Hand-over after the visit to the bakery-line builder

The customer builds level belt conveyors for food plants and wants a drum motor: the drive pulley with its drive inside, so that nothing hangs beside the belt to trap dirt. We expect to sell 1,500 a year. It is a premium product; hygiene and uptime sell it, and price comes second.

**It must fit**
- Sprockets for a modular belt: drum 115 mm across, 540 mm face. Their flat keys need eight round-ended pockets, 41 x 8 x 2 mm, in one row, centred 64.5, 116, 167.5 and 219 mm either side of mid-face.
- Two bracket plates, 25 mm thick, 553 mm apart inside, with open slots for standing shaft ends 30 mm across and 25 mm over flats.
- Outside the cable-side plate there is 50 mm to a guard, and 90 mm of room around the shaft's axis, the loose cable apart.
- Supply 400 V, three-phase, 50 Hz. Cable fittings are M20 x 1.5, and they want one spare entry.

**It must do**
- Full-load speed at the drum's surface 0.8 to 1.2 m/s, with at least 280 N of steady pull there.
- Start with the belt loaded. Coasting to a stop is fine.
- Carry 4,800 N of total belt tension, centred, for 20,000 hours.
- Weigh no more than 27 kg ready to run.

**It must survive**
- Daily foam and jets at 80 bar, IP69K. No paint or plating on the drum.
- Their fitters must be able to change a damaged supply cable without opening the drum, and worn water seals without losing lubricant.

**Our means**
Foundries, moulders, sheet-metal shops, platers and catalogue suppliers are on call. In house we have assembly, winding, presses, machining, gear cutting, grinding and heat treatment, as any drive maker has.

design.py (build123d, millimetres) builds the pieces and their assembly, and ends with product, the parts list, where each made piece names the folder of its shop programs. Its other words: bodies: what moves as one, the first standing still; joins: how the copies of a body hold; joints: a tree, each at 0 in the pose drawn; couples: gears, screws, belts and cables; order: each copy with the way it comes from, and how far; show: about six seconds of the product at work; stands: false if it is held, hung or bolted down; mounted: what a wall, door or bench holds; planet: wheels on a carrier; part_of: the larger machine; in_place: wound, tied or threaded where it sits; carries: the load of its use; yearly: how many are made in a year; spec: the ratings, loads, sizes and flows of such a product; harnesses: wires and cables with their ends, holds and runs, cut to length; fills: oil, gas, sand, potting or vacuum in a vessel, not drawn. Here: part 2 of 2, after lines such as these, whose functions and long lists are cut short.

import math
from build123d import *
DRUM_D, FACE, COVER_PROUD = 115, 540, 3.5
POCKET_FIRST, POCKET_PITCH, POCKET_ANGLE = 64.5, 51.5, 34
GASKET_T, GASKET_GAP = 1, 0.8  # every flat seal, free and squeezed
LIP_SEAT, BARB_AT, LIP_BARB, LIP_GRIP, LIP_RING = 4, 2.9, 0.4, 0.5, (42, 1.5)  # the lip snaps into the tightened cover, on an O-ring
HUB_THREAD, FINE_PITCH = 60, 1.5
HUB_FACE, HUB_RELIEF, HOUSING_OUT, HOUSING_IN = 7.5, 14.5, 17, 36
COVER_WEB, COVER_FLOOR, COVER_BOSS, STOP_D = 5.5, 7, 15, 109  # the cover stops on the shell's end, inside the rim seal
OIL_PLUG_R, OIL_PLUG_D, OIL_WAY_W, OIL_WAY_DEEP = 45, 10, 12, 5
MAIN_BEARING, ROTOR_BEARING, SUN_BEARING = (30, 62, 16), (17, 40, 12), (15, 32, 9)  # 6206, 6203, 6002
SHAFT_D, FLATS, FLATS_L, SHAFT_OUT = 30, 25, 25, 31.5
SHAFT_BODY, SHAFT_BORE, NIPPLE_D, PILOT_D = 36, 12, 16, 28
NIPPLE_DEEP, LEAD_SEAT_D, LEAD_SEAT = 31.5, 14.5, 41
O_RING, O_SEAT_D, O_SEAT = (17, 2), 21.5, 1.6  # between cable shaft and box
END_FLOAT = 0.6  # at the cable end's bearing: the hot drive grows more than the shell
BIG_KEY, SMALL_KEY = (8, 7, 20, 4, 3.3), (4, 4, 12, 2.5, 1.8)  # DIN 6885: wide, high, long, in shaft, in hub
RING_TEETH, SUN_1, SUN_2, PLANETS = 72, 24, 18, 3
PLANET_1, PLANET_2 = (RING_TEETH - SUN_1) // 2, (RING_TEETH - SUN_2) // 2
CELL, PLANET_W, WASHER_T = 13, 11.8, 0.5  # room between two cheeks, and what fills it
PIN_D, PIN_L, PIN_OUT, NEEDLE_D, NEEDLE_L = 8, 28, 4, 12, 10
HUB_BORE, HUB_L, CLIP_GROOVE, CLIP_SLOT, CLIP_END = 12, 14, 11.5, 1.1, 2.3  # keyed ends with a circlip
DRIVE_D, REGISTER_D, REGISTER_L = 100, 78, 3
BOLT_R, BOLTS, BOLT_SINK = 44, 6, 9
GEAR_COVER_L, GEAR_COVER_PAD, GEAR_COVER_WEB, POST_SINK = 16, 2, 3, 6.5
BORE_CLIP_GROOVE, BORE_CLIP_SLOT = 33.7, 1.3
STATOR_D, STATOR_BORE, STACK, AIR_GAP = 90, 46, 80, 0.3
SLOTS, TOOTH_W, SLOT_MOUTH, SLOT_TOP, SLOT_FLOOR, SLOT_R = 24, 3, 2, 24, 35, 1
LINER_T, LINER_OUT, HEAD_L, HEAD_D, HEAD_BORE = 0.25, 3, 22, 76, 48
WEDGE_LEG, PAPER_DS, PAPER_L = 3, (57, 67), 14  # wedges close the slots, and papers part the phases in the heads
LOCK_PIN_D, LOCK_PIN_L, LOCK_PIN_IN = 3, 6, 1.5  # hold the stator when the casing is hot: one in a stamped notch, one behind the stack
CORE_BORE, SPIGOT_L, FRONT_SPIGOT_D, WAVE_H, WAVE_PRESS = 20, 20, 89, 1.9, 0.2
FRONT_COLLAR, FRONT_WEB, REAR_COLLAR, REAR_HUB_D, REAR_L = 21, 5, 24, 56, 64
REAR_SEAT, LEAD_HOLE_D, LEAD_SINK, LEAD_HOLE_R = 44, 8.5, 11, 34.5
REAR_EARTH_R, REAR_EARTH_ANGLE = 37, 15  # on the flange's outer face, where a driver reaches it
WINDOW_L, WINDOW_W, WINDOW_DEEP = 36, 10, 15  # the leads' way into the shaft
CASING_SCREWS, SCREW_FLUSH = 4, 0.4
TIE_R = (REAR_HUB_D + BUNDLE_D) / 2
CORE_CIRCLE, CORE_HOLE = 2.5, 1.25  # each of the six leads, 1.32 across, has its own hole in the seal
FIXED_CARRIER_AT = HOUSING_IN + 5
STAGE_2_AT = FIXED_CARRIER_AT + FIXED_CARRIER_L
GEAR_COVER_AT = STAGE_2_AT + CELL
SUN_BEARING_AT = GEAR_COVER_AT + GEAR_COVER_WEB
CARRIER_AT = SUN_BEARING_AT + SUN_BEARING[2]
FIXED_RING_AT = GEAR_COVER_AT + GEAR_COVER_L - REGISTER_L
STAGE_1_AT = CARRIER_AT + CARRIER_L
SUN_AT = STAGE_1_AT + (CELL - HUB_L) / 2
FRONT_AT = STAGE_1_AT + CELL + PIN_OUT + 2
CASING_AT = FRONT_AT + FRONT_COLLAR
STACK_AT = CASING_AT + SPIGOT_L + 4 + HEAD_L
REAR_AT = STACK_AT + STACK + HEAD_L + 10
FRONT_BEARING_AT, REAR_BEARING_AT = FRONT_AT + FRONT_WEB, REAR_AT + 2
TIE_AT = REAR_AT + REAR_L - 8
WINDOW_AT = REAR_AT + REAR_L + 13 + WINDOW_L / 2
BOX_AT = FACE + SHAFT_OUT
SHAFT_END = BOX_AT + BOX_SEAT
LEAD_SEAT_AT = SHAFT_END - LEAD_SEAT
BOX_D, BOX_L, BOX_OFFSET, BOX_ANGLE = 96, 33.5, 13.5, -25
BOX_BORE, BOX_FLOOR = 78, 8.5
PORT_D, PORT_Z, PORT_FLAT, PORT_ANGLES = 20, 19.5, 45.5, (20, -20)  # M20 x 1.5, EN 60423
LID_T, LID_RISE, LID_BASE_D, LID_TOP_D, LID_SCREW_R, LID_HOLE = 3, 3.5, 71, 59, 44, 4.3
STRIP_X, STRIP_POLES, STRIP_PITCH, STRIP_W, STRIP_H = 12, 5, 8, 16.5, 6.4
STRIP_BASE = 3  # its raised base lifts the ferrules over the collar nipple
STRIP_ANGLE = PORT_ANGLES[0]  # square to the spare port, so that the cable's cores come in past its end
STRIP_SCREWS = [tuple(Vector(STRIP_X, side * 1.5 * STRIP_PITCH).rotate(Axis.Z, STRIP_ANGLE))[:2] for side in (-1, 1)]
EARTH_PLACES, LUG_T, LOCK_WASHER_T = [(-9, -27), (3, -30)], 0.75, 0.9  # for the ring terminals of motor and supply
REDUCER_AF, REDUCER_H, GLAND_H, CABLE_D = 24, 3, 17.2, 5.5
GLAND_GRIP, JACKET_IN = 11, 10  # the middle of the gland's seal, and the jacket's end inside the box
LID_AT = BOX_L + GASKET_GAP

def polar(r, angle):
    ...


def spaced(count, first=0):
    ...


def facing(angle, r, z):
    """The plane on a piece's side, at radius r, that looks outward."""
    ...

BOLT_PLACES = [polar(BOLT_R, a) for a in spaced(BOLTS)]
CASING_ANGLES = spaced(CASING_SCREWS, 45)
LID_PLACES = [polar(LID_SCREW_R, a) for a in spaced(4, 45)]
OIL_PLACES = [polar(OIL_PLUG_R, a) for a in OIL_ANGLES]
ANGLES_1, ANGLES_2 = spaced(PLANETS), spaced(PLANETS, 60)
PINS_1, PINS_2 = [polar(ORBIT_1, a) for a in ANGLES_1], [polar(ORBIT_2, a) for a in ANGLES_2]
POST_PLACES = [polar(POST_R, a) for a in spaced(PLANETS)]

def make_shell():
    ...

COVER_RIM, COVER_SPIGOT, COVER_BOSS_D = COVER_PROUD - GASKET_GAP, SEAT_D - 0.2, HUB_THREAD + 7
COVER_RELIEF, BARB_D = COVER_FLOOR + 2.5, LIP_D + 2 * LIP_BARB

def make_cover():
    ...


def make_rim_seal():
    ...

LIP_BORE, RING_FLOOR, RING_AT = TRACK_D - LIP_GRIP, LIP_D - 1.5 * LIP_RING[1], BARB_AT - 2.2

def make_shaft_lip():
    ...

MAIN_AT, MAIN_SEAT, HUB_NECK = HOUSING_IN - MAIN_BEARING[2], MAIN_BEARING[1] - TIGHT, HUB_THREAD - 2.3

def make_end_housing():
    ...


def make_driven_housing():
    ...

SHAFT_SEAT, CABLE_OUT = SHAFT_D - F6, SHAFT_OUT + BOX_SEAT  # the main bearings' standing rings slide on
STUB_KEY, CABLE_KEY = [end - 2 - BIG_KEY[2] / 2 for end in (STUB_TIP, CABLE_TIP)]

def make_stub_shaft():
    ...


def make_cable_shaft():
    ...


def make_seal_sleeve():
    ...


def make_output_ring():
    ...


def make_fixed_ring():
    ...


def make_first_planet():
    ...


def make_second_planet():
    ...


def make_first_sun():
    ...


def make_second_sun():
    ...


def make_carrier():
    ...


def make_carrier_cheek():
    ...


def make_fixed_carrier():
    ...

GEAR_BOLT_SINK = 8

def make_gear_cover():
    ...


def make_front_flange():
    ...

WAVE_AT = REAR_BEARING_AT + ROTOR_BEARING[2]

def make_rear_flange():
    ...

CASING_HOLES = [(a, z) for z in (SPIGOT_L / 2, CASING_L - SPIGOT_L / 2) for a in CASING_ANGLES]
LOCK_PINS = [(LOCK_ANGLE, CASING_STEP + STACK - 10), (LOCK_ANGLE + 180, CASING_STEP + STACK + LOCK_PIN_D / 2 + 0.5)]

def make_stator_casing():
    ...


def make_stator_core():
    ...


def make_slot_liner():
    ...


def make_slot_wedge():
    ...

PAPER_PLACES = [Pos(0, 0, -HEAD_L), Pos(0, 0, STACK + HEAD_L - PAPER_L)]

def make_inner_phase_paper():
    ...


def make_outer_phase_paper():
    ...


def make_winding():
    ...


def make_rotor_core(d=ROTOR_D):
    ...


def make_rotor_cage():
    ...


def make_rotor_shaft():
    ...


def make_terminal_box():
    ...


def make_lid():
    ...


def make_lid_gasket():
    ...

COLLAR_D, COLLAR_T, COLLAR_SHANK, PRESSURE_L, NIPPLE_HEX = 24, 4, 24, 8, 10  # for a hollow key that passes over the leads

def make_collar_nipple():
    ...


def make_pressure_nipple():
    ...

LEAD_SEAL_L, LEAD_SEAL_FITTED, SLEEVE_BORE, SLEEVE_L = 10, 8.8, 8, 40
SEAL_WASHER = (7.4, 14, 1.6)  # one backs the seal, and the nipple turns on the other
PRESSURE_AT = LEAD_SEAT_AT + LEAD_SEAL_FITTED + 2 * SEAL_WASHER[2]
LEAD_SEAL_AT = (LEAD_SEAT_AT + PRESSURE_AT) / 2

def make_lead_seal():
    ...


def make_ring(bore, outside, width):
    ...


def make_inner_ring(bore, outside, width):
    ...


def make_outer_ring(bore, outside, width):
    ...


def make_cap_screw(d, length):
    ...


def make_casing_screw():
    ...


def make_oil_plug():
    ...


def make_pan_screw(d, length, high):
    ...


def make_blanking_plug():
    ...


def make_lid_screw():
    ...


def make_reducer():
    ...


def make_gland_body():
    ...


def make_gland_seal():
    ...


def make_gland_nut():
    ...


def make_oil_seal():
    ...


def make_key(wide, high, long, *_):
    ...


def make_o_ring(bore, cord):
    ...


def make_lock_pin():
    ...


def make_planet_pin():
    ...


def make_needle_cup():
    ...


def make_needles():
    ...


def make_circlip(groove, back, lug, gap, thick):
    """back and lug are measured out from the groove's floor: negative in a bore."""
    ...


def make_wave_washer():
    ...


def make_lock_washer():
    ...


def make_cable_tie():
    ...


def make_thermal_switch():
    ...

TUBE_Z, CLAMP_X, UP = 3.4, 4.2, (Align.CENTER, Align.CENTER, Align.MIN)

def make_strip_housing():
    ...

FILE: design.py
def make_strip_clamps():
    with BuildPart() as clamps:
        with Locations((0, 0, TUBE_Z)), GridLocations(1, STRIP_PITCH, 1, STRIP_POLES):
            Cylinder(2.2, STRIP_W - 4, rotation=(0, 90, 0))
            with Locations((-CLAMP_X, 0), (CLAMP_X, 0)):
                Cylinder(1.25, 7, align=UP)
            with Locations((-CLAMP_X, 0, 6.4), (CLAMP_X, 0, 6.4)):
                Cylinder(2, 1.7, align=UP)
            with Locations((-CLAMP_X, 0, 8.1), (CLAMP_X, 0, 8.1)):
                Box(5, 0.8, 1.8, mode=Mode.SUBTRACT)
            Cylinder(1.4, STRIP_W, rotation=(0, 90, 0), mode=Mode.SUBTRACT)
    return clamps.part


# ---- Places in the product: the axis lies along y, the box toward -y

def at(station, x=0, y=0, turn=0):
    return Location((0, FACE / 2, DRUM_D / 2), (90, 0, 0)) * Location((x, y, station), (0, 0, turn))


FLIP = Rot(180, 0, 0)
ENDS = [at(0), at(FACE) * FLIP]
IN_BOX = at(BOX_AT, turn=BOX_ANGLE) * Pos(BOX_OFFSET, 0)
PLUG_PORT, GLAND_PORT = [IN_BOX * facing(a, PORT_FLAT, PORT_Z).location for a in PORT_ANGLES]
GLAND = GLAND_PORT * Pos(0, 0, REDUCER_H)
BOX_PLAN, SEAL_TURN = IN_BOX * Rot(0, 0, STRIP_ANGLE), BOX_ANGLE + STRIP_ANGLE
STRIP = BOX_PLAN * Pos(STRIP_X, 0, BOX_FLOOR + STRIP_BASE)
ROTOR_TURN = 180 / SUN_1
CELLS = [at(STAGE_1_AT, *p, a) for p, a in zip(PINS_1, ANGLES_1)] + [at(STAGE_2_AT, *p, a) for p, a in zip(PINS_2, ANGLES_2)]
EARTHS = [*[IN_BOX * Pos(*p, BOX_FLOOR) for p in EARTH_PLACES], at(REAR_AT + REAR_COLLAR, *polar(REAR_EARTH_R, REAR_EARTH_ANGLE))]
LUGS = [place * Rot(0, 0, a) for place, a in zip(EARTHS, (160, 10, 105))]
COIL_ENDS, LACING, SWITCH = [at(STACK_AT + STACK + HEAD_L, turn=a) * Pos((HEAD_D + HEAD_BORE) / 4, 0) for a in (5, 50, 130)]
GASKET_SUNK = (GASKET_T - GASKET_GAP) / 2
PLUGS = [end * Pos(*p, HOUSING_OUT - 1) for end in ENDS for p in OIL_PLACES]

if __name__ == "__main__":
    cover, rim_seal, lip, oil_seal = make_cover(), make_rim_seal(), make_shaft_lip(), make_oil_seal()
    liner, wedge, planet_1, planet_2 = make_slot_liner(), make_slot_wedge(), make_first_planet(), make_second_planet()
    cup, needles, pin, thrust_washer = make_needle_cup(), make_needles(), make_planet_pin(), make_ring(PIN_D, 14, WASHER_T)
    big_key, small_key, circlip = make_key(*BIG_KEY), make_key(*SMALL_KEY), make_circlip(CLIP_GROOVE, 1.8, 3.3, 3.3, 1)
    ring_screw, gear_screw, post_screw, casing_screw = make_cap_screw(5, 45), make_cap_screw(5, 55), make_cap_screw(6, 20), make_casing_screw()
    lid_screw, lock_washer = make_lid_screw(), make_lock_washer()
    assembly = Compound(children=[
        at(0, turn=POCKET_ANGLE) * make_shell(),  # Shell-1
        *[end * cover for end in ENDS],  # Cover
        *[end * Pos(0, 0, COVER_RIM - GASKET_SUNK) * rim_seal for end in ENDS],  # Rim seal
        *[end * lip for end in ENDS],  # Shaft lip
        *[end * Pos(0, 0, (RING_AT + BARB_AT) / 2) * make_o_ring(RING_FLOOR, LIP_RING[1]) for end in ENDS],  # Lip O-ring
        ENDS[0] * make_driven_housing(),  # Driven housing-1
        ENDS[1] * make_end_housing(),  # End housing-1
        *[end * Pos(0, 0, HUB_FACE) * oil_seal for end in ENDS],  # Oil seal
        *[end * Pos(0, 0, MAIN_AT) * make_inner_ring(*MAIN_BEARING) for end in ENDS],  # Main bearing inner
        *[end * Pos(0, 0, MAIN_AT) * make_outer_ring(*MAIN_BEARING) for end in ENDS],  # Main bearing outer
        *[place * make_ring(10.2, 14, 1) for place in PLUGS],  # Sealing ring
        *[place * FLIP * make_oil_plug() for place in PLUGS],  # Oil plug
        ENDS[0] * make_stub_shaft(),  # Stub shaft-1
        ENDS[1] * make_cable_shaft(),  # Cable shaft-1
        *[end * Pos(0, 0, -gap) * make_seal_sleeve() for end, gap in zip(ENDS, (0, END_FLOAT))],  # Seal sleeve
        *[end * facing(0, SHAFT_D / 2 - BIG_KEY[3], z).location * big_key for end, z in zip(ENDS, (STUB_KEY, CABLE_KEY))],  # Shaft key
        at(HOUSING_IN) * make_output_ring(),  # Output ring-1
        *[at(GEAR_COVER_AT - BOLT_SINK, *p) * ring_screw for p in BOLT_PLACES],  # Ring screw
        at(FIXED_CARRIER_AT) * make_fixed_carrier(),  # Fixed carrier-1
        at(GEAR_COVER_AT) * make_gear_cover(),  # Gear cover-1
        *[at(GEAR_COVER_AT + GEAR_COVER_L - POST_SINK, *p) * post_screw for p in POST_PLACES],  # Post screw
        *[at(GEAR_COVER_AT + GEAR_COVER_PAD + GEAR_BOLT_SINK, *p) * FLIP * gear_screw for p in BOLT_PLACES],  # Gearbox screw
        at(SUN_BEARING_AT) * make_inner_ring(*SUN_BEARING),  # Sun bearing inner-1
        at(SUN_BEARING_AT) * make_outer_ring(*SUN_BEARING),  # Sun bearing outer-1
        at(CARRIER_AT) * make_circlip(BORE_CLIP_GROOVE, -3.2, -5.4, 6.6, 1.2),  # Bore circlip-1
        at(SUN_BEARING_AT) * make_second_sun(),  # Second sun-1
        at(CARRIER_AT) * make_carrier(),  # Carrier-1
        at(STAGE_1_AT + CELL) * make_carrier_cheek(),  # Carrier cheek-1
        at(FIXED_RING_AT) * make_fixed_ring(),  # Fixed ring-1
        at(SUN_AT, turn=ROTOR_TURN) * make_first_sun(),  # First sun-1
        *[hub * facing(0, HUB_BORE / 2 - SMALL_KEY[3], HUB_L / 2).location * small_key for hub in (at(SUN_AT, turn=ROTOR_TURN), at(CARRIER_AT))],  # Gear key
        *[place * circlip for place in (at(SUN_AT) * FLIP, at(CARRIER_AT + HUB_L))],  # Shaft circlip
        *[cell * Pos(0, 0, (CELL - PLANET_W) / 2) * planet_1 for cell in CELLS[:PLANETS]],  # First planet
        *[cell * Pos(0, 0, (CELL - PLANET_W) / 2) * planet_2 for cell in CELLS[PLANETS:]],  # Second planet
        *[cell * Pos(0, 0, (CELL - NEEDLE_L) / 2) * cup for cell in CELLS],  # Needle cup
        *[cell * Pos(0, 0, (CELL - NEEDLE_L) / 2) * needles for cell in CELLS],  # Needles
        *[cell * Pos(0, 0, CELL + PIN_OUT - PIN_L) * pin for cell in CELLS],  # Planet pin
        *[cell * Pos(0, 0, z) * thrust_washer for z in (0, CELL - WASHER_T) for cell in CELLS],  # Thrust washer
        at(FRONT_AT) * make_front_flange(),  # Front flange-1
        at(CASING_AT) * make_stator_casing(),  # Stator casing-1
        at(REAR_AT) * make_rear_flange(),  # Rear flange-1
        *[at(CASING_AT) * facing(a, DRIVE_D / 2 - SCREW_FLUSH, z).location * casing_screw for a, z in CASING_HOLES],  # Casing screw
        at(STACK_AT) * make_stator_core(),  # Stator core-1
        *[at(CASING_AT) * facing(a, STATOR_D / 2 - LOCK_PIN_IN + LOCK_PIN_L, z).location * make_lock_pin() for a, z in LOCK_PINS],  # Stator pin
        *[at(STACK_AT, turn=a) * liner for a in spaced(SLOTS)],  # Slot liner
        *[at(STACK_AT, turn=a) * wedge for a in spaced(SLOTS)],  # Slot wedge
        at(STACK_AT) * make_winding(),  # Winding-1
        *[at(STACK_AT) * place * make_inner_phase_paper() for place in PAPER_PLACES],  # Inner phase paper
        *[at(STACK_AT) * place * make_outer_phase_paper() for place in PAPER_PLACES],  # Outer phase paper
        SWITCH * make_thermal_switch(),  # Thermal switch-1
        at(SUN_AT, turn=ROTOR_TURN) * make_rotor_shaft(),  # Rotor shaft-1
        at(STACK_AT) * make_rotor_core(),  # Rotor core-1
        at(STACK_AT) * make_rotor_cage(),  # Rotor cage-1
        *[at(s) * make_inner_ring(*ROTOR_BEARING) for s in (FRONT_BEARING_AT, REAR_BEARING_AT)],  # Rotor bearing inner
        *[at(s) * make_outer_ring(*ROTOR_BEARING) for s in (FRONT_BEARING_AT, REAR_BEARING_AT)],  # Rotor bearing outer
        at(WAVE_AT - WAVE_PRESS, turn=60) * make_wave_washer(),  # Wave washer-1
        at(TIE_AT) * make_cable_tie(),  # Cable tie-1
        *[at(s) * make_ring(*SEAL_WASHER) for s in (LEAD_SEAT_AT, PRESSURE_AT - SEAL_WASHER[2])],  # Seal washer
        at(LEAD_SEAL_AT - LEAD_SEAL_L / 2, turn=SEAL_TURN) * make_lead_seal(),  # Lead seal-1
        at(PRESSURE_AT) * make_pressure_nipple(),  # Pressure nipple-1
        at(PRESSURE_AT) * make_ring(SLEEVE_BORE, NIPPLE_HEX + 0.2, SLEEVE_L),  # Lead sleeve-1
        at(SHAFT_END - O_SEAT / 2) * make_o_ring(*O_RING),  # Box O-ring-1
        IN_BOX * make_terminal_box(),  # Terminal box-1
        IN_BOX * Pos(-BOX_OFFSET, 0, BOX_FLOOR) * make_collar_nipple(),  # Collar nipple-1
        STRIP * make_strip_housing(),  # Terminal strip housing-1
        STRIP * make_strip_clamps(),  # Terminal strip clamps-1
        *[IN_BOX * Pos(*p, BOX_FLOOR + STRIP_BASE + STRIP_H) * make_pan_screw(2.5, 12, 2.1) for p in STRIP_SCREWS],  # Strip screw
        *[place * Pos(0, 0, LUG_T) * lock_washer for place in EARTHS],  # Earth washer
        *[place * Pos(0, 0, LUG_T + LOCK_WASHER_T) * make_pan_screw(4, 6, 3.1) for place in EARTHS[:2]],  # Earth screw
        EARTHS[2] * Pos(0, 0, LUG_T + LOCK_WASHER_T) * make_pan_screw(4, 10, 3.1),  # Motor earth screw-1
        PLUG_PORT * make_blanking_plug(),  # Blanking plug-1
        GLAND_PORT * make_reducer(),  # Reducer-1
        GLAND * make_gland_body(),  # Gland body-1
        GLAND * Pos(0, 0, 6) * make_gland_seal(),  # Gland seal-1
        GLAND * make_gland_nut(),  # Gland nut-1
        IN_BOX * Pos(0, 0, BOX_L - GASKET_SUNK) * make_lid_gasket(),  # Lid gasket-1
        IN_BOX * Pos(0, 0, LID_AT) * make_lid(),  # Lid-1
        *[IN_BOX * Pos(*p, LID_AT + LID_T) * lock_washer for p in LID_PLACES],  # Lid washer
        *[IN_BOX * Pos(*p, LID_AT + LID_T + LOCK_WASHER_T) * lid_screw for p in LID_PLACES],  # Lid screw
    ])


def copies(name, count, first=1):
    return [f"{name}-{i}" for i in range(first, first + count)]


def point(place, *local):
    return [round(v, 2) for v in (place * Pos(*local)).position]


def made(folder, material, finish, **more):
    return {"folder": folder, "material": material, "finish": finish, **more}


def bought(name, material, finish, grams, **more):
    return {"bought": name, "material": material, "finish": finish, "grams": grams, **more}


def thread(male, d, pitch, start, end):
    start, end = [list(p) if isinstance(p, tuple) else [0, 0, p] for p in (start, end)]
    return {"male": male, "d": d, "pitch": pitch, "from": start, "to": end}


def put(names, way, travel):
    return {"put": [names] if isinstance(names, str) else names, "from": list(way), "travel": travel}


def outward(place):
    return [round(v, 4) for v in place.z_axis.direction]


def planet(i):
    return f"First planet-{i + 1}" if i < PLANETS else f"Second planet-{i + 1 - PLANETS}"


def fit_planets(first):
    """Pins, thrust washers and planets of one stage."""
    groups = [{"group": f"planet {i + 1}", "steps": [{"put": [planet(i)]}, put([f"Needle cup-{i + 1}", f"Needles-{i + 1}"], NEAR, 14)]} for i in range(first, first + PLANETS)]
    return [put(copies("Planet pin", PLANETS, first + 1), NEAR, 30), put(copies("Thrust washer", PLANETS, first + 1), NEAR, 20), *groups,
            *[put("@" + group["group"], NEAR, 20) for group in groups], put(copies("Thrust washer", PLANETS, first + 1 + len(CELLS)), NEAR, 8)]


def fit_casing_screws(first):
    return [put(f"Casing screw-{first + i}", outward(at(0) * facing(a, 0, 0).location), 20) for i, a in enumerate(CASING_ANGLES)]


def fit_lock_pin(i):
    return put(f"Stator pin-{i + 1}", outward(at(0) * facing(LOCK_PINS[i][0], 0, 0).location), 10)


def close_end(i, way):
    """The sleeve goes on warm after the bearing, and the lip goes in when the cover is tight."""
    return [put(f"Seal sleeve-{i}", way, 60), put(f"Oil seal-{i}", way, 52), put(copies("Sealing ring", 2, 2 * i - 1), way, 18), put(copies("Oil plug", 2, 2 * i - 1), way, 25),
            {"group": f"cover {i}", "steps": [{"put": [f"Cover-{i}"]}, put(f"Rim seal-{i}", [-v for v in way], 15)]}, put(f"@cover {i}", way, 52),
            {"group": f"lip {i}", "steps": [{"put": [f"Shaft lip-{i}"]}, put(f"Lip O-ring-{i}", way, 8)]}, put(f"@lip {i}", way, 42)]


NEAR, FAR, RIGHT = (0, -1, 0), (0, 1, 0), (1, 0, 0)
STAINLESS, CAST, WROUGHT, GEAR_STEEL = "stainless steel 304", "aluminium A356", "aluminium 6061-T6", "case-hardening steel 16MnCr5"
GLAND_NAME, STRIP_NAME = "nickel-plated cable gland M16 x 1.5 for cable 4.5 to 7 mm, IP69K", "screw terminal strip with five poles, raised base, 2.5 mm2, 450 V"
NEEDLE_NAME, WASHER_NAME = "needle roller bearing HK 0810, drawn cup, for a pin of 8", "spring lock washer M4, DIN 127 B, 4.1 x 7.6 x 0.9"
MAIN_NAME = "deep groove ball bearing 6206 C4, open, 30 x 62 x 16, 19.5 kN"  # the two press fits round it take up to 0.02 of its clearance
PAPERS = copies("Inner phase paper", 2) + copies("Outer phase paper", 2)
HUB_THREADS = [thread(True, HUB_THREAD, FINE_PITCH, HUB_FACE, HUB_RELIEF)]
RATIO_1, RATIO_2 = 1 + RING_TEETH / SUN_1, RING_TEETH / SUN_2


# ---- Wiring: all of it stands still

# Net, colour, amps. Five take the strip's poles in turn; TS is the thermal switch, which opens the contactor's coil circuit
CORES = [("TS1", "white", 0.5), ("TS2", "blue", 0.5), ("U", "brown", 0.82), ("V", "black", 0.82), ("W", "grey", 0.82), ("PE", "green-yellow", 0)]
NETS = [net for net, *_ in CORES]
SOURCES = ["switch.1", "switch.2", "winding.1", "winding.2", "winding.3", "stator PE.1"]
SEAL_ANGLES = [120, 60, 0, -60, -120, 180]  # each lead's hole in the seal lies toward its terminal
# Service loops in the box, from the lead seal and from the cable's jacket: free length, then the places by which each is led
LEAD_LOOPS = [(88, (-18, 10, 27), (-16, 20, 23)), (84, (-13, 7, 24), (-14, 13, 28), (-9, 13, 19)), (86, (-12, 3, 29), (-8, -2, 27)),
              (88, (-16, -1, 27), (-13, -9, 24)), (94, (-20, -2, 26), (-19, -14, 22)), (96, (-22, 6, 25), (-32, -2, 19))]
CORE_LOOPS = [(52, (27, -10, 28), (33, 10, 21)), (46, (29, -12, 27), (33, 3, 25)), (38, (29, -14, 26), (34, -4, 22)),
              (31, (28, -15, 25), (33, -11, 21)), (30, (26, -17, 25), (32, -16, 22)), (56, (18, -24, 27), (6, -25, 27), (10, -32, 19))]
# The cable leaves the gland on a radius that it bears, and keeps off the shell
CABLE_COILS = [(76, -320, -2), (100, -312, 0), (121, -290, 2), (139, -253, 3), (154, -211, 5), (161, -183, 9), (155, -150, 10), (136, -120, 10),
               (98, -97, 10), (63, -95, 10), (42, -116, 9), (42, -149, 7), (70, -174, 4), (110, -182, 3), (138, -168, 3), (152, -140, 3),
               (146, -103, 3), (118, -66, 3), (78, -58, 3), (47, -72, 3), (33, -115, 1), (35, -167, 2), (66, -198, 3), (107, -200, 3),
               (136, -183, 3), (157, -150, 3), (157, -98, 3), (133, -54, 3), (83, -8, 3), (29, 19, 1)]
COIL = Edge.make_spline([point(GLAND, 0, 0, z) for z in (GLAND_GRIP, GLAND_H)] + CABLE_COILS)
COIL_POINTS = [[round(v, 2) for v in COIL @ (i / 120)] for i in range(1, 121)]


def heading(place, *local):
    return [round(v, 4) for v in (place * Pos(*local)).position - place.position]


def on_drive(station, r, angle=90):
    return point(at(station), *polar(r, angle))


def in_line_with_seal(i, station):
    return on_drive(station, CORE_CIRCLE, SEAL_TURN + SEAL_ANGLES[i])


def ferrule(pole, side, **more):
    mouth = point(STRIP, side * STRIP_W / 2, (STRIP_POLES // 2 - pole) * STRIP_PITCH, TUBE_Z)
    return {"on": "Terminal strip clamps-1", "by": "ferrule", "at": mouth, "out": heading(STRIP, side, 0), "fitted_in_place": True, **more}


def earth_ring(lug, on, screw, **more):
    return {"on": on, "by": "ring M4", "at": point(lug, 0, 0), "out": heading(lug, 1, 0), "row": NEAR, "after": screw, **more}


def in_box(places):
    return [point(BOX_PLAN, *p) for p in places]


MOTOR_LEADS = {
    "name": "Motor leads", "after": "@rear",  # drawn through the flange as it goes on
    "ends": {
        # The star point lies in the head; each phase's sleeved joint lies between its own papers
        "winding": {"on": "Winding-1", "by": "weld", "at": point(COIL_ENDS, 0, 0, 1), "out": heading(COIL_ENDS, 0, 1), "row": heading(COIL_ENDS, 1, 0),
                    "pitch": (PAPER_DS[1] - PAPER_DS[0]) / 2, "after": "Thermal switch-1"},
        "switch": {"on": "Thermal switch-1", "by": "lead", "at": point(SWITCH, 0, -7.5, 2), "out": heading(SWITCH, 0, -1), "row": heading(SWITCH, 1, 0),
                   "pitch": 3, "after": "Thermal switch-1"},
        "stator PE": earth_ring(LUGS[2], "Rear flange-1", "Motor earth screw-1"),
        # These six are crimped once the leads are through the seal
        **{f"motor {NETS[i]}": ferrule(i, -1, after="Strip screw-1") for i in range(STRIP_POLES)},
        "motor PE": earth_ring(LUGS[0], "Terminal box-1", "Earth screw-1", fitted_in_place=True)},
    "holds": {
        "lacing": {"by": "tape", "on": "Winding-1", "at": point(LACING, 0, 0, 1.5), "along": heading(LACING, 0, 1), "after": "Thermal switch-1"},
        "head": {"at": on_drive(REAR_AT - 2, LEAD_HOLE_R), "along": NEAR},
        "hub": {"by": "Cable tie-1", "at": on_drive(TIE_AT, TIE_R), "along": NEAR, "after": "Cable tie-1"},
        "fan": {"at": on_drive(LEAD_SEAT_AT - 18, 0), "along": NEAR},
        **{f"seal {net}": {"by": "Lead seal-1", "at": in_line_with_seal(i, LEAD_SEAL_AT), "along": NEAR, "after": "Pressure nipple-1"} for i, net in enumerate(NETS)}},
    "runs": [
        ["winding", 25, "lacing", 26, "head"], ["switch", 18, "head"], ["stator PE", 54, "hub"],
        {"via": ["head", 59, "hub"], "cover": "sleeve"},  # both sleeves are coated glass braid, class F and oil-proof
        {"via": ["hub", 160, on_drive(TIE_AT + 14, TIE_R - 1), on_drive(WINDOW_AT, SHAFT_BODY / 3), on_drive(WINDOW_AT + WINDOW_L, 0), "fan"], "cover": "sleeve"},
        *[["fan", 24.2, f"seal {net}"] for net in NETS],
        *[[f"seal {net}", length, in_line_with_seal(i, PRESSURE_AT + SLEEVE_L), *in_box(places), f"motor {net}"]
          for i, (net, (length, *places)) in enumerate(zip(NETS, LEAD_LOOPS))]],
    "wires": [[net, source, f"motor {net}.1", f"0.5 mm2 PTFE 600 V {colour}", amps] for source, (net, colour, amps) in zip(SOURCES, CORES)]}

SUPPLY_CABLE = {
    "name": "Supply cable", "after": "Gland nut-1",
    "ends": {
        "cabinet": {"by": "open", "at": COIL_POINTS[-1], "out": [round(-v, 4) for v in COIL % 1]},  # on to the conveyor's motor breaker and contactor
        "jacket": {"by": "strip", "at": point(GLAND, 0, 0, -JACKET_IN), "along": heading(GLAND, 0, 0, -1)},
        # These six are crimped once the cable is through the gland
        **{f"supply {NETS[i]}": ferrule(i, 1) for i in range(STRIP_POLES)},
        "supply PE": earth_ring(LUGS[1], "Terminal box-1", "Earth screw-2", fitted_in_place=True)},
    "holds": {"gland": {"by": "Gland seal-1", "at": point(GLAND, 0, 0, GLAND_GRIP), "along": outward(GLAND)}},
    "runs": [
        {"via": ["gland", round(COIL.length), *COIL_POINTS[:-1], "cabinet"], "dressed": True},  # coiled by hand, until the installer clips it to the conveyor
        ["gland", GLAND_GRIP + JACKET_IN, "jacket"],
        *[["jacket", length, *in_box(places), f"supply {net}"] for net, (length, *places) in zip(NETS, CORE_LOOPS)]],  # the earth core is the longest, and the last to tear out
    "cables": [{"kind": "6x0.5 thin-wall 600 V cable grey", "d": CABLE_D, "from": "cabinet", "to": "jacket",
                "cores": [[net, str(pin), str(pin), colour, amps] for pin, (net, colour, amps) in enumerate(CORES, 1)]}],
    "wires": [[net, f"jacket.{pin}", f"supply {net}.1", f"0.5 mm2 thin-wall 600 V {colour}", amps] for pin, (net, colour, amps) in enumerate(CORES, 1)]}

product = {
    "name": "Stainless conveyor drum motor 115 x 540, 370 W",
    "yearly": 1500,
    "pieces": {
        "Shell": made("shell", STAINLESS, "brushed stainless steel"),
        "Cover": made("cover", STAINLESS, "stainless steel", threads=[thread(False, HUB_THREAD, FINE_PITCH, COVER_RELIEF, COVER_BOSS)]),  # goes on with medium threadlocker
        "Rim seal": made("rim_seal", "rubber NBR", "#252f66 rubber"),
        "Shaft lip": made("shaft_lip", "PTFE", "white plastic", flexible=True),
        "Driven housing": made("driven_housing", CAST, "aluminium", threads=HUB_THREADS),
        "End housing": made("end_housing", CAST, "aluminium", threads=HUB_THREADS),
        "Stub shaft": made("stub_shaft", STAINLESS, "stainless steel"),
        "Cable shaft": made("cable_shaft", STAINLESS, "stainless steel", threads=[thread(False, NIPPLE_D, FINE_PITCH, O_SEAT - CABLE_OUT, NIPPLE_DEEP - CABLE_OUT)]),
        "Seal sleeve": made("seal_sleeve", "stainless steel 420", "stainless steel"),
        "Output ring": made("output_ring", "alloy steel 42CrMo4", "steel"),
        "Fixed ring": made("fixed_ring", "alloy steel 42CrMo4", "steel"),
        "Fixed carrier": made("fixed_carrier", "steel C45", "steel"),
        "Gear cover": made("gear_cover", "steel C45", "steel"),
        "Carrier": made("carrier", "alloy steel 42CrMo4", "steel"),
        "Carrier cheek": made("carrier_cheek", "structural steel S355", "steel"),
        "First sun": made("first_sun", GEAR_STEEL, "steel"),
        "Second sun": made("second_sun", GEAR_STEEL, "steel"),
        "First planet": made("first_planet", GEAR_STEEL, "steel"),
        "Second planet": made("second_planet", GEAR_STEEL, "steel"),
        "Front flange": made("front_flange", WROUGHT, "aluminium"),
        "Rear flange": made("rear_flange", WROUGHT, "aluminium"),
        "Stator casing": made("stator_casing", WROUGHT, "aluminium"),
        "Stator core": made("stator_core", "electrical steel M400-50A", "grey steel"),
        "Slot liner": made("slot_liner", "aramid paper", "#efe8d2 plastic"),
        "Slot wedge": made("slot_wedge", "aramid paper", "#efe8d2 plastic"),
        "Inner phase paper": made("inner_phase_paper", "aramid paper", "#efe8d2 plastic"),
        "Outer phase paper": made("outer_phase_paper", "aramid paper", "#efe8d2 plastic"),
        "Winding": made("winding", "copper winding", "copper"),
        "Rotor shaft": made("rotor_shaft", "steel C45", "steel"),
        "Rotor core": made("rotor_core", "electrical steel M400-50A", "grey steel"),
        "Rotor cage": made("rotor_cage", "aluminium A380", "aluminium"),
        "Lead seal": made("lead_seal", "rubber NBR", "black rubber"),
        "Pressure nipple": made("pressure_nipple", "brass C360", "brass", threads=[thread(True, NIPPLE_D, FINE_PITCH, 0, PRESSURE_L)]),
        "Collar nipple": made("collar_nipple", "stainless steel 303", "stainless steel", threads=[thread(True, NIPPLE_D, FINE_PITCH, -3, -COLLAR_SHANK)]),
        "Terminal box": made("terminal_box", STAINLESS, "stainless steel"),
        "Lid gasket": made("lid_gasket", "silicone", "#e6dcc4 rubber"),
        "Lid": made("lid", STAINLESS, "stainless steel"),
        "Main bearing inner": bought(MAIN_NAME, "bearing steel 100Cr6", "bright steel", 70),
        "Main bearing outer": bought(MAIN_NAME, "bearing steel 100Cr6", "bright steel", 130),
        "Rotor bearing inner": {"bought": "BEARING 6203"},
        "Rotor bearing outer": {"bought": "BEARING 6203"},
        "Sun bearing inner": {"bought": "BEARING 6002"},
        "Sun bearing outer": {"bought": "BEARING 6002"},
        "Needle cup": bought(NEEDLE_NAME, "case-hardened sheet steel", "bright steel", 1.65),
        "Needles": bought(NEEDLE_NAME, "bearing steel 100Cr6 needles in a steel cage", "bright steel", 1.35),
        "Planet pin": bought("hardened and ground dowel pin 8 h6 x 28, steel", "hardened steel, 60 HRC", "ground steel", 11),
        "Thrust washer": bought("shim ring 8 x 14 x 0.5, steel, DIN 988", "steel strip, cold rolled", "steel", 0.4),
        "Oil seal": bought("rotary shaft seal 35 x 47 x 7, type AS, nbr", "rubber", "black rubber", 12),
        "Oil plug": bought("screw plug DIN908 M10x1, steel, hexagon socket 5", "mild steel S235", "zinc steel", 7.3, threads=[thread(True, OIL_PLUG_D, 1, -1.5, -8)]),
        "Sealing ring": bought("flat sealing ring DIN 7603 10 x 14 x 1, copper, for M10", "copper, annealed", "copper", 0.64),
        "Shaft key": bought("parallel key DIN6885 A 8 x 7 x 20, steel C45", "steel C45", "bright steel", 8),
        "Gear key": bought("parallel key DIN6885 A 4 x 4 x 12, steel C45", "steel C45", "bright steel", 1.4),
        "Shaft circlip": bought("shaft circlip DIN 471 12 x 1, groove 11.5 x 1.1", "spring steel", "blackened spring steel", 0.5, flexible=True),

        "Bore circlip": bought("bore circlip DIN 472 32 x 1.2, groove 33.7 x 1.3", "spring steel", "blackened spring steel", 2.2, flexible=True),
        "Wave washer": bought("wave spring washer for bearing 6203, 39.6 x 33.2 x 0.5, free height 3, 70 N at 1.9", "spring steel", "bright steel", 1.4, flexible=True),
        "Box O-ring": {"bought": "ORING 17x2", "material": "rubber NBR"},
        "Lip O-ring": {"bought": "ORING 42x1.5", "material": "rubber NBR"},
        "Stator pin": bought("slotted spring pin ISO 8752 3 x 6, heavy duty, 6.32 kN", "spring steel", "oiled spring steel", 0.2, flexible=True),
        # The next four are class 8.8 and go in with threadlocker, which is no join here
        "Ring screw": {"bought": "ISO4762 M5x45"},
        "Gearbox screw": {"bought": "ISO4762 M5x55"},
        "Post screw": {"bought": "ISO4762 M6x20"},
        "Casing screw": {"bought": "ISO10642 M5x16"},
        "Strip screw": {"bought": "ISO7045 M2.5x12"},
        "Earth screw": {"bought": "ISO7045 M4x6"},
        "Motor earth screw": {"bought": "ISO7045 M4x10"},
        "Lid screw": {"bought": "ISO4017 M4x12", "material": STAINLESS, "finish": "stainless steel"},
        "Lid washer": bought(WASHER_NAME, "stainless spring steel 301", "stainless steel", 0.2),
        "Earth washer": bought(WASHER_NAME, "stainless spring steel 301", "stainless steel", 0.2),
        "Cable tie": bought("cable tie 3.6 x 300, heat-stabilised nylon, 180 N", "pa66", "natural white nylon", 1.4, flexible=True),
        "Seal washer": bought("plain washer DIN 125 for M7, 7.4 x 14 x 1.6, polyamide", "pa66", "natural white nylon", 0.2),
        "Lead sleeve": bought("silicone insulating sleeve, bore 8, wall 1.1, 40 long", "silicone", "white rubber", 1.5),
        "Thermal switch": bought("bimetal thermal switch for windings, 130 C, opens when hot, 250 V 2.5 A, with PTFE leads 450 long", "PBT-GF30", "white plastic", 2),
        "Terminal strip housing": bought(STRIP_NAME, "pa6", "white plastic", 6),
        "Terminal strip clamps": bought(STRIP_NAME, "brass", "brass", 6.7),
        "Blanking plug": bought("blanking screw plug M20 x 1.5, polyamide, with moulded-on seal, IP69K", "PA6", "#e9e7e6 plastic", 3, threads=[thread(True, PORT_D, FINE_PITCH, 0, -6)]),
        "Reducer": bought("gland reducer M20 x 1.5 to M16 x 1.5, with O-ring, IP69K", "brass", "nickel-plated", 16,
                          threads=[thread(True, PORT_D, FINE_PITCH, 0, -6), thread(False, 16, FINE_PITCH, REDUCER_H, -6)]),
        "Gland body": bought(GLAND_NAME, "brass", "nickel-plated", 15, threads=[thread(True, 16, FINE_PITCH, 0, -6)]),
        "Gland seal": bought(GLAND_NAME, "rubber", "black rubber", 0.8),
        "Gland nut": bought(GLAND_NAME, "brass", "nickel-plated", 9.7),
    },
    "bodies": {
        "frame": ["Cable shaft-1"],
        "drum": ["Shell-1", "Driven housing-1", "End housing-1", "Output ring-1", *copies("Ring screw", BOLTS), *copies("Sealing ring", 4), *copies("Oil plug", 4),
                 *[c for name in ("Cover", "Rim seal", "Shaft lip", "Lip O-ring", "Oil seal", "Main bearing outer") for c in copies(name, 2)]],
        "rotor": ["Rotor shaft-1", "Rotor core-1", "Rotor cage-1", *copies("Rotor bearing inner", 2), "First sun-1", "Gear key-1", "Shaft circlip-1"],
        "carrier": ["Carrier-1", "Carrier cheek-1", "Second sun-1", "Sun bearing inner-1", "Gear key-2", "Shaft circlip-2", *copies("Planet pin", PLANETS),
                    *copies("Needles", PLANETS), *copies("Thrust washer", PLANETS), *copies("Thrust washer", PLANETS, len(CELLS) + 1)],
        **{f"planet {i + 1}": [planet(i), f"Needle cup-{i + 1}"] for i in range(len(CELLS))},
    },
    "joins": [
        ["Driven housing-1", "Shell-1", "press"], ["End housing-1", "Shell-1", "press"],  # lightly, over a knurl, with a retaining compound that bonds and seals
        # The oil seals are drawn without the oversize of their rubber
        *[[f"{name}-{i}", housing, "press"] for name in ("Main bearing outer", "Oil seal") for i, housing in ((1, "Driven housing-1"), (2, "End housing-1"))],
        ["Stub shaft-1", "Fixed carrier-1", "press"], ["Cable shaft-1", "Rear flange-1", "press"],
        ["Seal sleeve-1", "Stub shaft-1", "press"], ["Seal sleeve-2", "Cable shaft-1", "press"],  # shrunk on warm, with a sealant
        *[[f"Shaft lip-{i}", f"Cover-{i}", "snap"] for i in (1, 2)],
        ["Sun bearing inner-1", "Second sun-1", "press"],
        *[[c, holder, "press"] for c in copies("Planet pin", PLANETS) for holder in ("Carrier-1", "Carrier cheek-1")],
        *[[c, "Fixed carrier-1", "press"] for c in copies("Planet pin", PLANETS, PLANETS + 1)],
        *[[f"Needle cup-{i + 1}", planet(i), "press"] for i in range(len(CELLS))],
        # The casing is shrunk on hot, and its screws are entered before it grips the flanges
        *[[c, "Stator casing-1", "press"] for c in ("Stator core-1", "Front flange-1", "Rear flange-1")],
        *[[c, "Stator casing-1", "press"] for c in copies("Stator pin", 2)],  # drawn as sprung together
        ["Rotor core-1", "Rotor shaft-1", "press"], ["Rotor cage-1", "Rotor core-1", "overmould"],
        *[[c, "Rotor shaft-1", "press"] for c in copies("Rotor bearing inner", 2)],
        *[[c, other, "glue"] for c in copies("Slot liner", SLOTS) for other in ("Stator core-1", "Winding-1")],  # the impregnating varnish holds these and the next
        *[[c, "Winding-1", "glue"] for c in [*copies("Slot wedge", SLOTS), *PAPERS, "Thermal switch-1"]],
        ["Cable tie-1", "Rear flange-1", "tie"], ["Lead sleeve-1", "Collar nipple-1", "press"],
    ],
    "joints": [
        {"name": "rotor", "type": "hinge", "on": "frame", "moves": "rotor", "at": point(at(FRONT_BEARING_AT + 6), 0, 0), "axis": NEAR},
        {"name": "carrier", "type": "hinge", "on": "frame", "moves": "carrier", "at": point(at(SUN_BEARING_AT + 4), 0, 0), "axis": NEAR},
        *[{"name": f"planet {i + 1}", "type": "hinge", "on": "carrier" if i < PLANETS else "frame", "moves": f"planet {i + 1}",
           "at": point(cell, 0, 0, CELL / 2), "axis": NEAR} for i, cell in enumerate(CELLS)],
        {"name": "drum", "type": "hinge", "on": "frame", "moves": "drum", "at": point(at(MAIN_AT + 8), 0, 0), "axis": NEAR},
    ],
    "couples": [
        {"follows": "carrier", "drive": "rotor", "ratio": 1 / RATIO_1, "between": ["First planet-1", "First sun-1"], "planet": True},
        *[{"follows": f"planet {i + 1}", "drive": "rotor", "ratio": -SUN_1 / PLANET_1 * (1 - 1 / RATIO_1), "between": [planet(i), "First sun-1"], "planet": True} for i in range(PLANETS)],
        *[{"follows": f"planet {i + 1}", "drive": "carrier", "ratio": -SUN_2 / PLANET_2, "between": [planet(i), "Second sun-1"]} for i in range(PLANETS, len(CELLS))],
        {"follows": "drum", "drive": f"planet {PLANETS + 1}", "ratio": PLANET_2 / RING_TEETH, "between": ["Output ring-1", "Second planet-1"]},
    ],
    "harnesses": [MOTOR_LEADS, SUPPLY_CABLE],
    "order": [
        {"put": ["Stator core-1"]}, put(copies("Slot liner", SLOTS), NEAR, 90), {"put": ["Winding-1"], "in_place": "wound"},
        {"put": copies("Slot wedge", SLOTS), "in_place": "threaded"}, put(PAPERS[::2], FAR, 16), put(PAPERS[1::2], NEAR, 16), put("Thermal switch-1", NEAR, 10),
        {"group": "casing", "steps": [{"put": ["Stator casing-1"]}, fit_lock_pin(0)]}, put("@casing", FAR, 185), fit_lock_pin(1),
        put("Front flange-1", FAR, 25), *fit_casing_screws(1),
        {"group": "rotor", "steps": [
            {"put": ["Rotor core-1"]}, put("Rotor cage-1", NEAR, 100),  # the cage is cast in place through the core
            put("Rotor shaft-1", NEAR, 175),  # the core is then ground true to the journals, and the rotor balanced
            put(["Rotor bearing inner-1", "Rotor bearing outer-1"], FAR, 45), put(["Rotor bearing inner-2", "Rotor bearing outer-2"], NEAR, 15)]},
        put("@rotor", NEAR, 230),
        {"group": "rear", "steps": [
            {"put": ["Cable shaft-1"]}, put("Shaft key-2", RIGHT, 10), put("Rear flange-1", FAR, 50), put("Wave washer-1", FAR, 20)]},
        put("@rear", NEAR, 25), *fit_casing_screws(1 + CASING_SCREWS), put("Earth washer-3", NEAR, 15), put("Motor earth screw-1", NEAR, 15), {"put": ["Cable tie-1"], "in_place": "tied"},
        put("Gear key-1", outward(at(0) * facing(ROTOR_TURN, 0, 0).location), 10), put("First sun-1", FAR, 20), put("Shaft circlip-1", FAR, 5),
        {"group": "gearbox", "steps": [
            {"put": ["Stub shaft-1"]}, put("Shaft key-1", RIGHT, 10), put("Fixed carrier-1", NEAR, 30), *fit_planets(PLANETS),
            {"group": "gear cover", "steps": [
                {"put": ["Gear cover-1"]}, put(["Sun bearing inner-1", "Sun bearing outer-1"], NEAR, 15), put("Bore circlip-1", NEAR, 6), put("Second sun-1", FAR, 32)]},
            put("@gear cover", NEAR, 20), put(copies("Post screw", PLANETS), NEAR, 30), {"put": ["Gear key-2"], "path": [[3, 0, 0], [0, -20, 0]]},
            {"group": "first carrier", "steps": [{"put": ["Carrier-1"]}, *fit_planets(0), put("Carrier cheek-1", NEAR, 6)]},
            put("@first carrier", NEAR, 20), put("Shaft circlip-2", NEAR, 28), put("Fixed ring-1", NEAR, 40)]},
        put("@gearbox", FAR, 30), put(copies("Gearbox screw", BOLTS), FAR, 65),
        {"group": "driven end", "steps": [
            {"put": ["Driven housing-1"]}, put(["Main bearing inner-1", "Main bearing outer-1"], NEAR, 22),
            put("Output ring-1", NEAR, 6), put(copies("Ring screw", BOLTS), NEAR, 55)]},
        put("@driven end", FAR, 115), put("Shell-1", NEAR, 570),
        {"group": "cable end", "steps": [{"put": ["End housing-1"]}, put(["Main bearing inner-2", "Main bearing outer-2"], FAR, 20)]},
        put("@cable end", NEAR, 75), *close_end(1, FAR), *close_end(2, NEAR),
        put("Seal washer-1", NEAR, 45), put("Lead seal-1", NEAR, 45), put("Seal washer-2", NEAR, 35), put("Pressure nipple-1", NEAR, 35),
        put("Box O-ring-1", NEAR, 5), put("Terminal box-1", NEAR, 10), put("Collar nipple-1", NEAR, 55),
        put("Lead sleeve-1", NEAR, 62), put(["Terminal strip housing-1", "Terminal strip clamps-1"], NEAR, 30), put(copies("Strip screw", 2), NEAR, 32),
        put("Earth washer-1", NEAR, 32), put("Earth screw-1", NEAR, 32),
        put("Blanking plug-1", outward(PLUG_PORT), 10), put("Reducer-1", outward(GLAND), 10), put(["Gland body-1", "Gland seal-1", "Gland nut-1"], outward(GLAND), 10),
        put("Earth washer-2", NEAR, 32), put("Earth screw-2", NEAR, 32),
        put("Lid gasket-1", NEAR, 5), put("Lid-1", NEAR, 10), put(copies("Lid washer", 4), NEAR, 6), put(copies("Lid screw", 4), NEAR, 16),
    ],
    "show": [{"move": {"rotor": 360 * RATIO_1 * RATIO_2}, "seconds": 6, "steady": True}],
    "fills": [{"in": "Shell-1", "of": "mineral oil", "litres": 0.9}],  # a food grade, filled before the plugs go in
    "stands": False,
    "mounted": ["Stub shaft-1", "Cable shaft-1"],
    "part_of": "belt conveyor",
    "carries": [{"on": ["Shell-1"], "newtons": 5400, "way": [1, 0, 0]}],
    "spec": {
        "volts": 400, "watts": 370, "ip": 69, "size": [122, 644, 115], "grams": 23600,
        "mates": [["Stub shaft-1", "shaft end 30, flats 25 x 25"], ["Cable shaft-1", "shaft end 30, flats 25 x 25"], ["Terminal box-1", "M20x1.5"]],
        "loads": [{"joint": "drum", "newton_metres": 18.3}],
        "work": [{"drive": "rotor", "by": "motor", "out": "drum", "travel": 360 / (RATIO_1 * RATIO_2), "newtons": 18300, "rated": 1270}],
    },
}
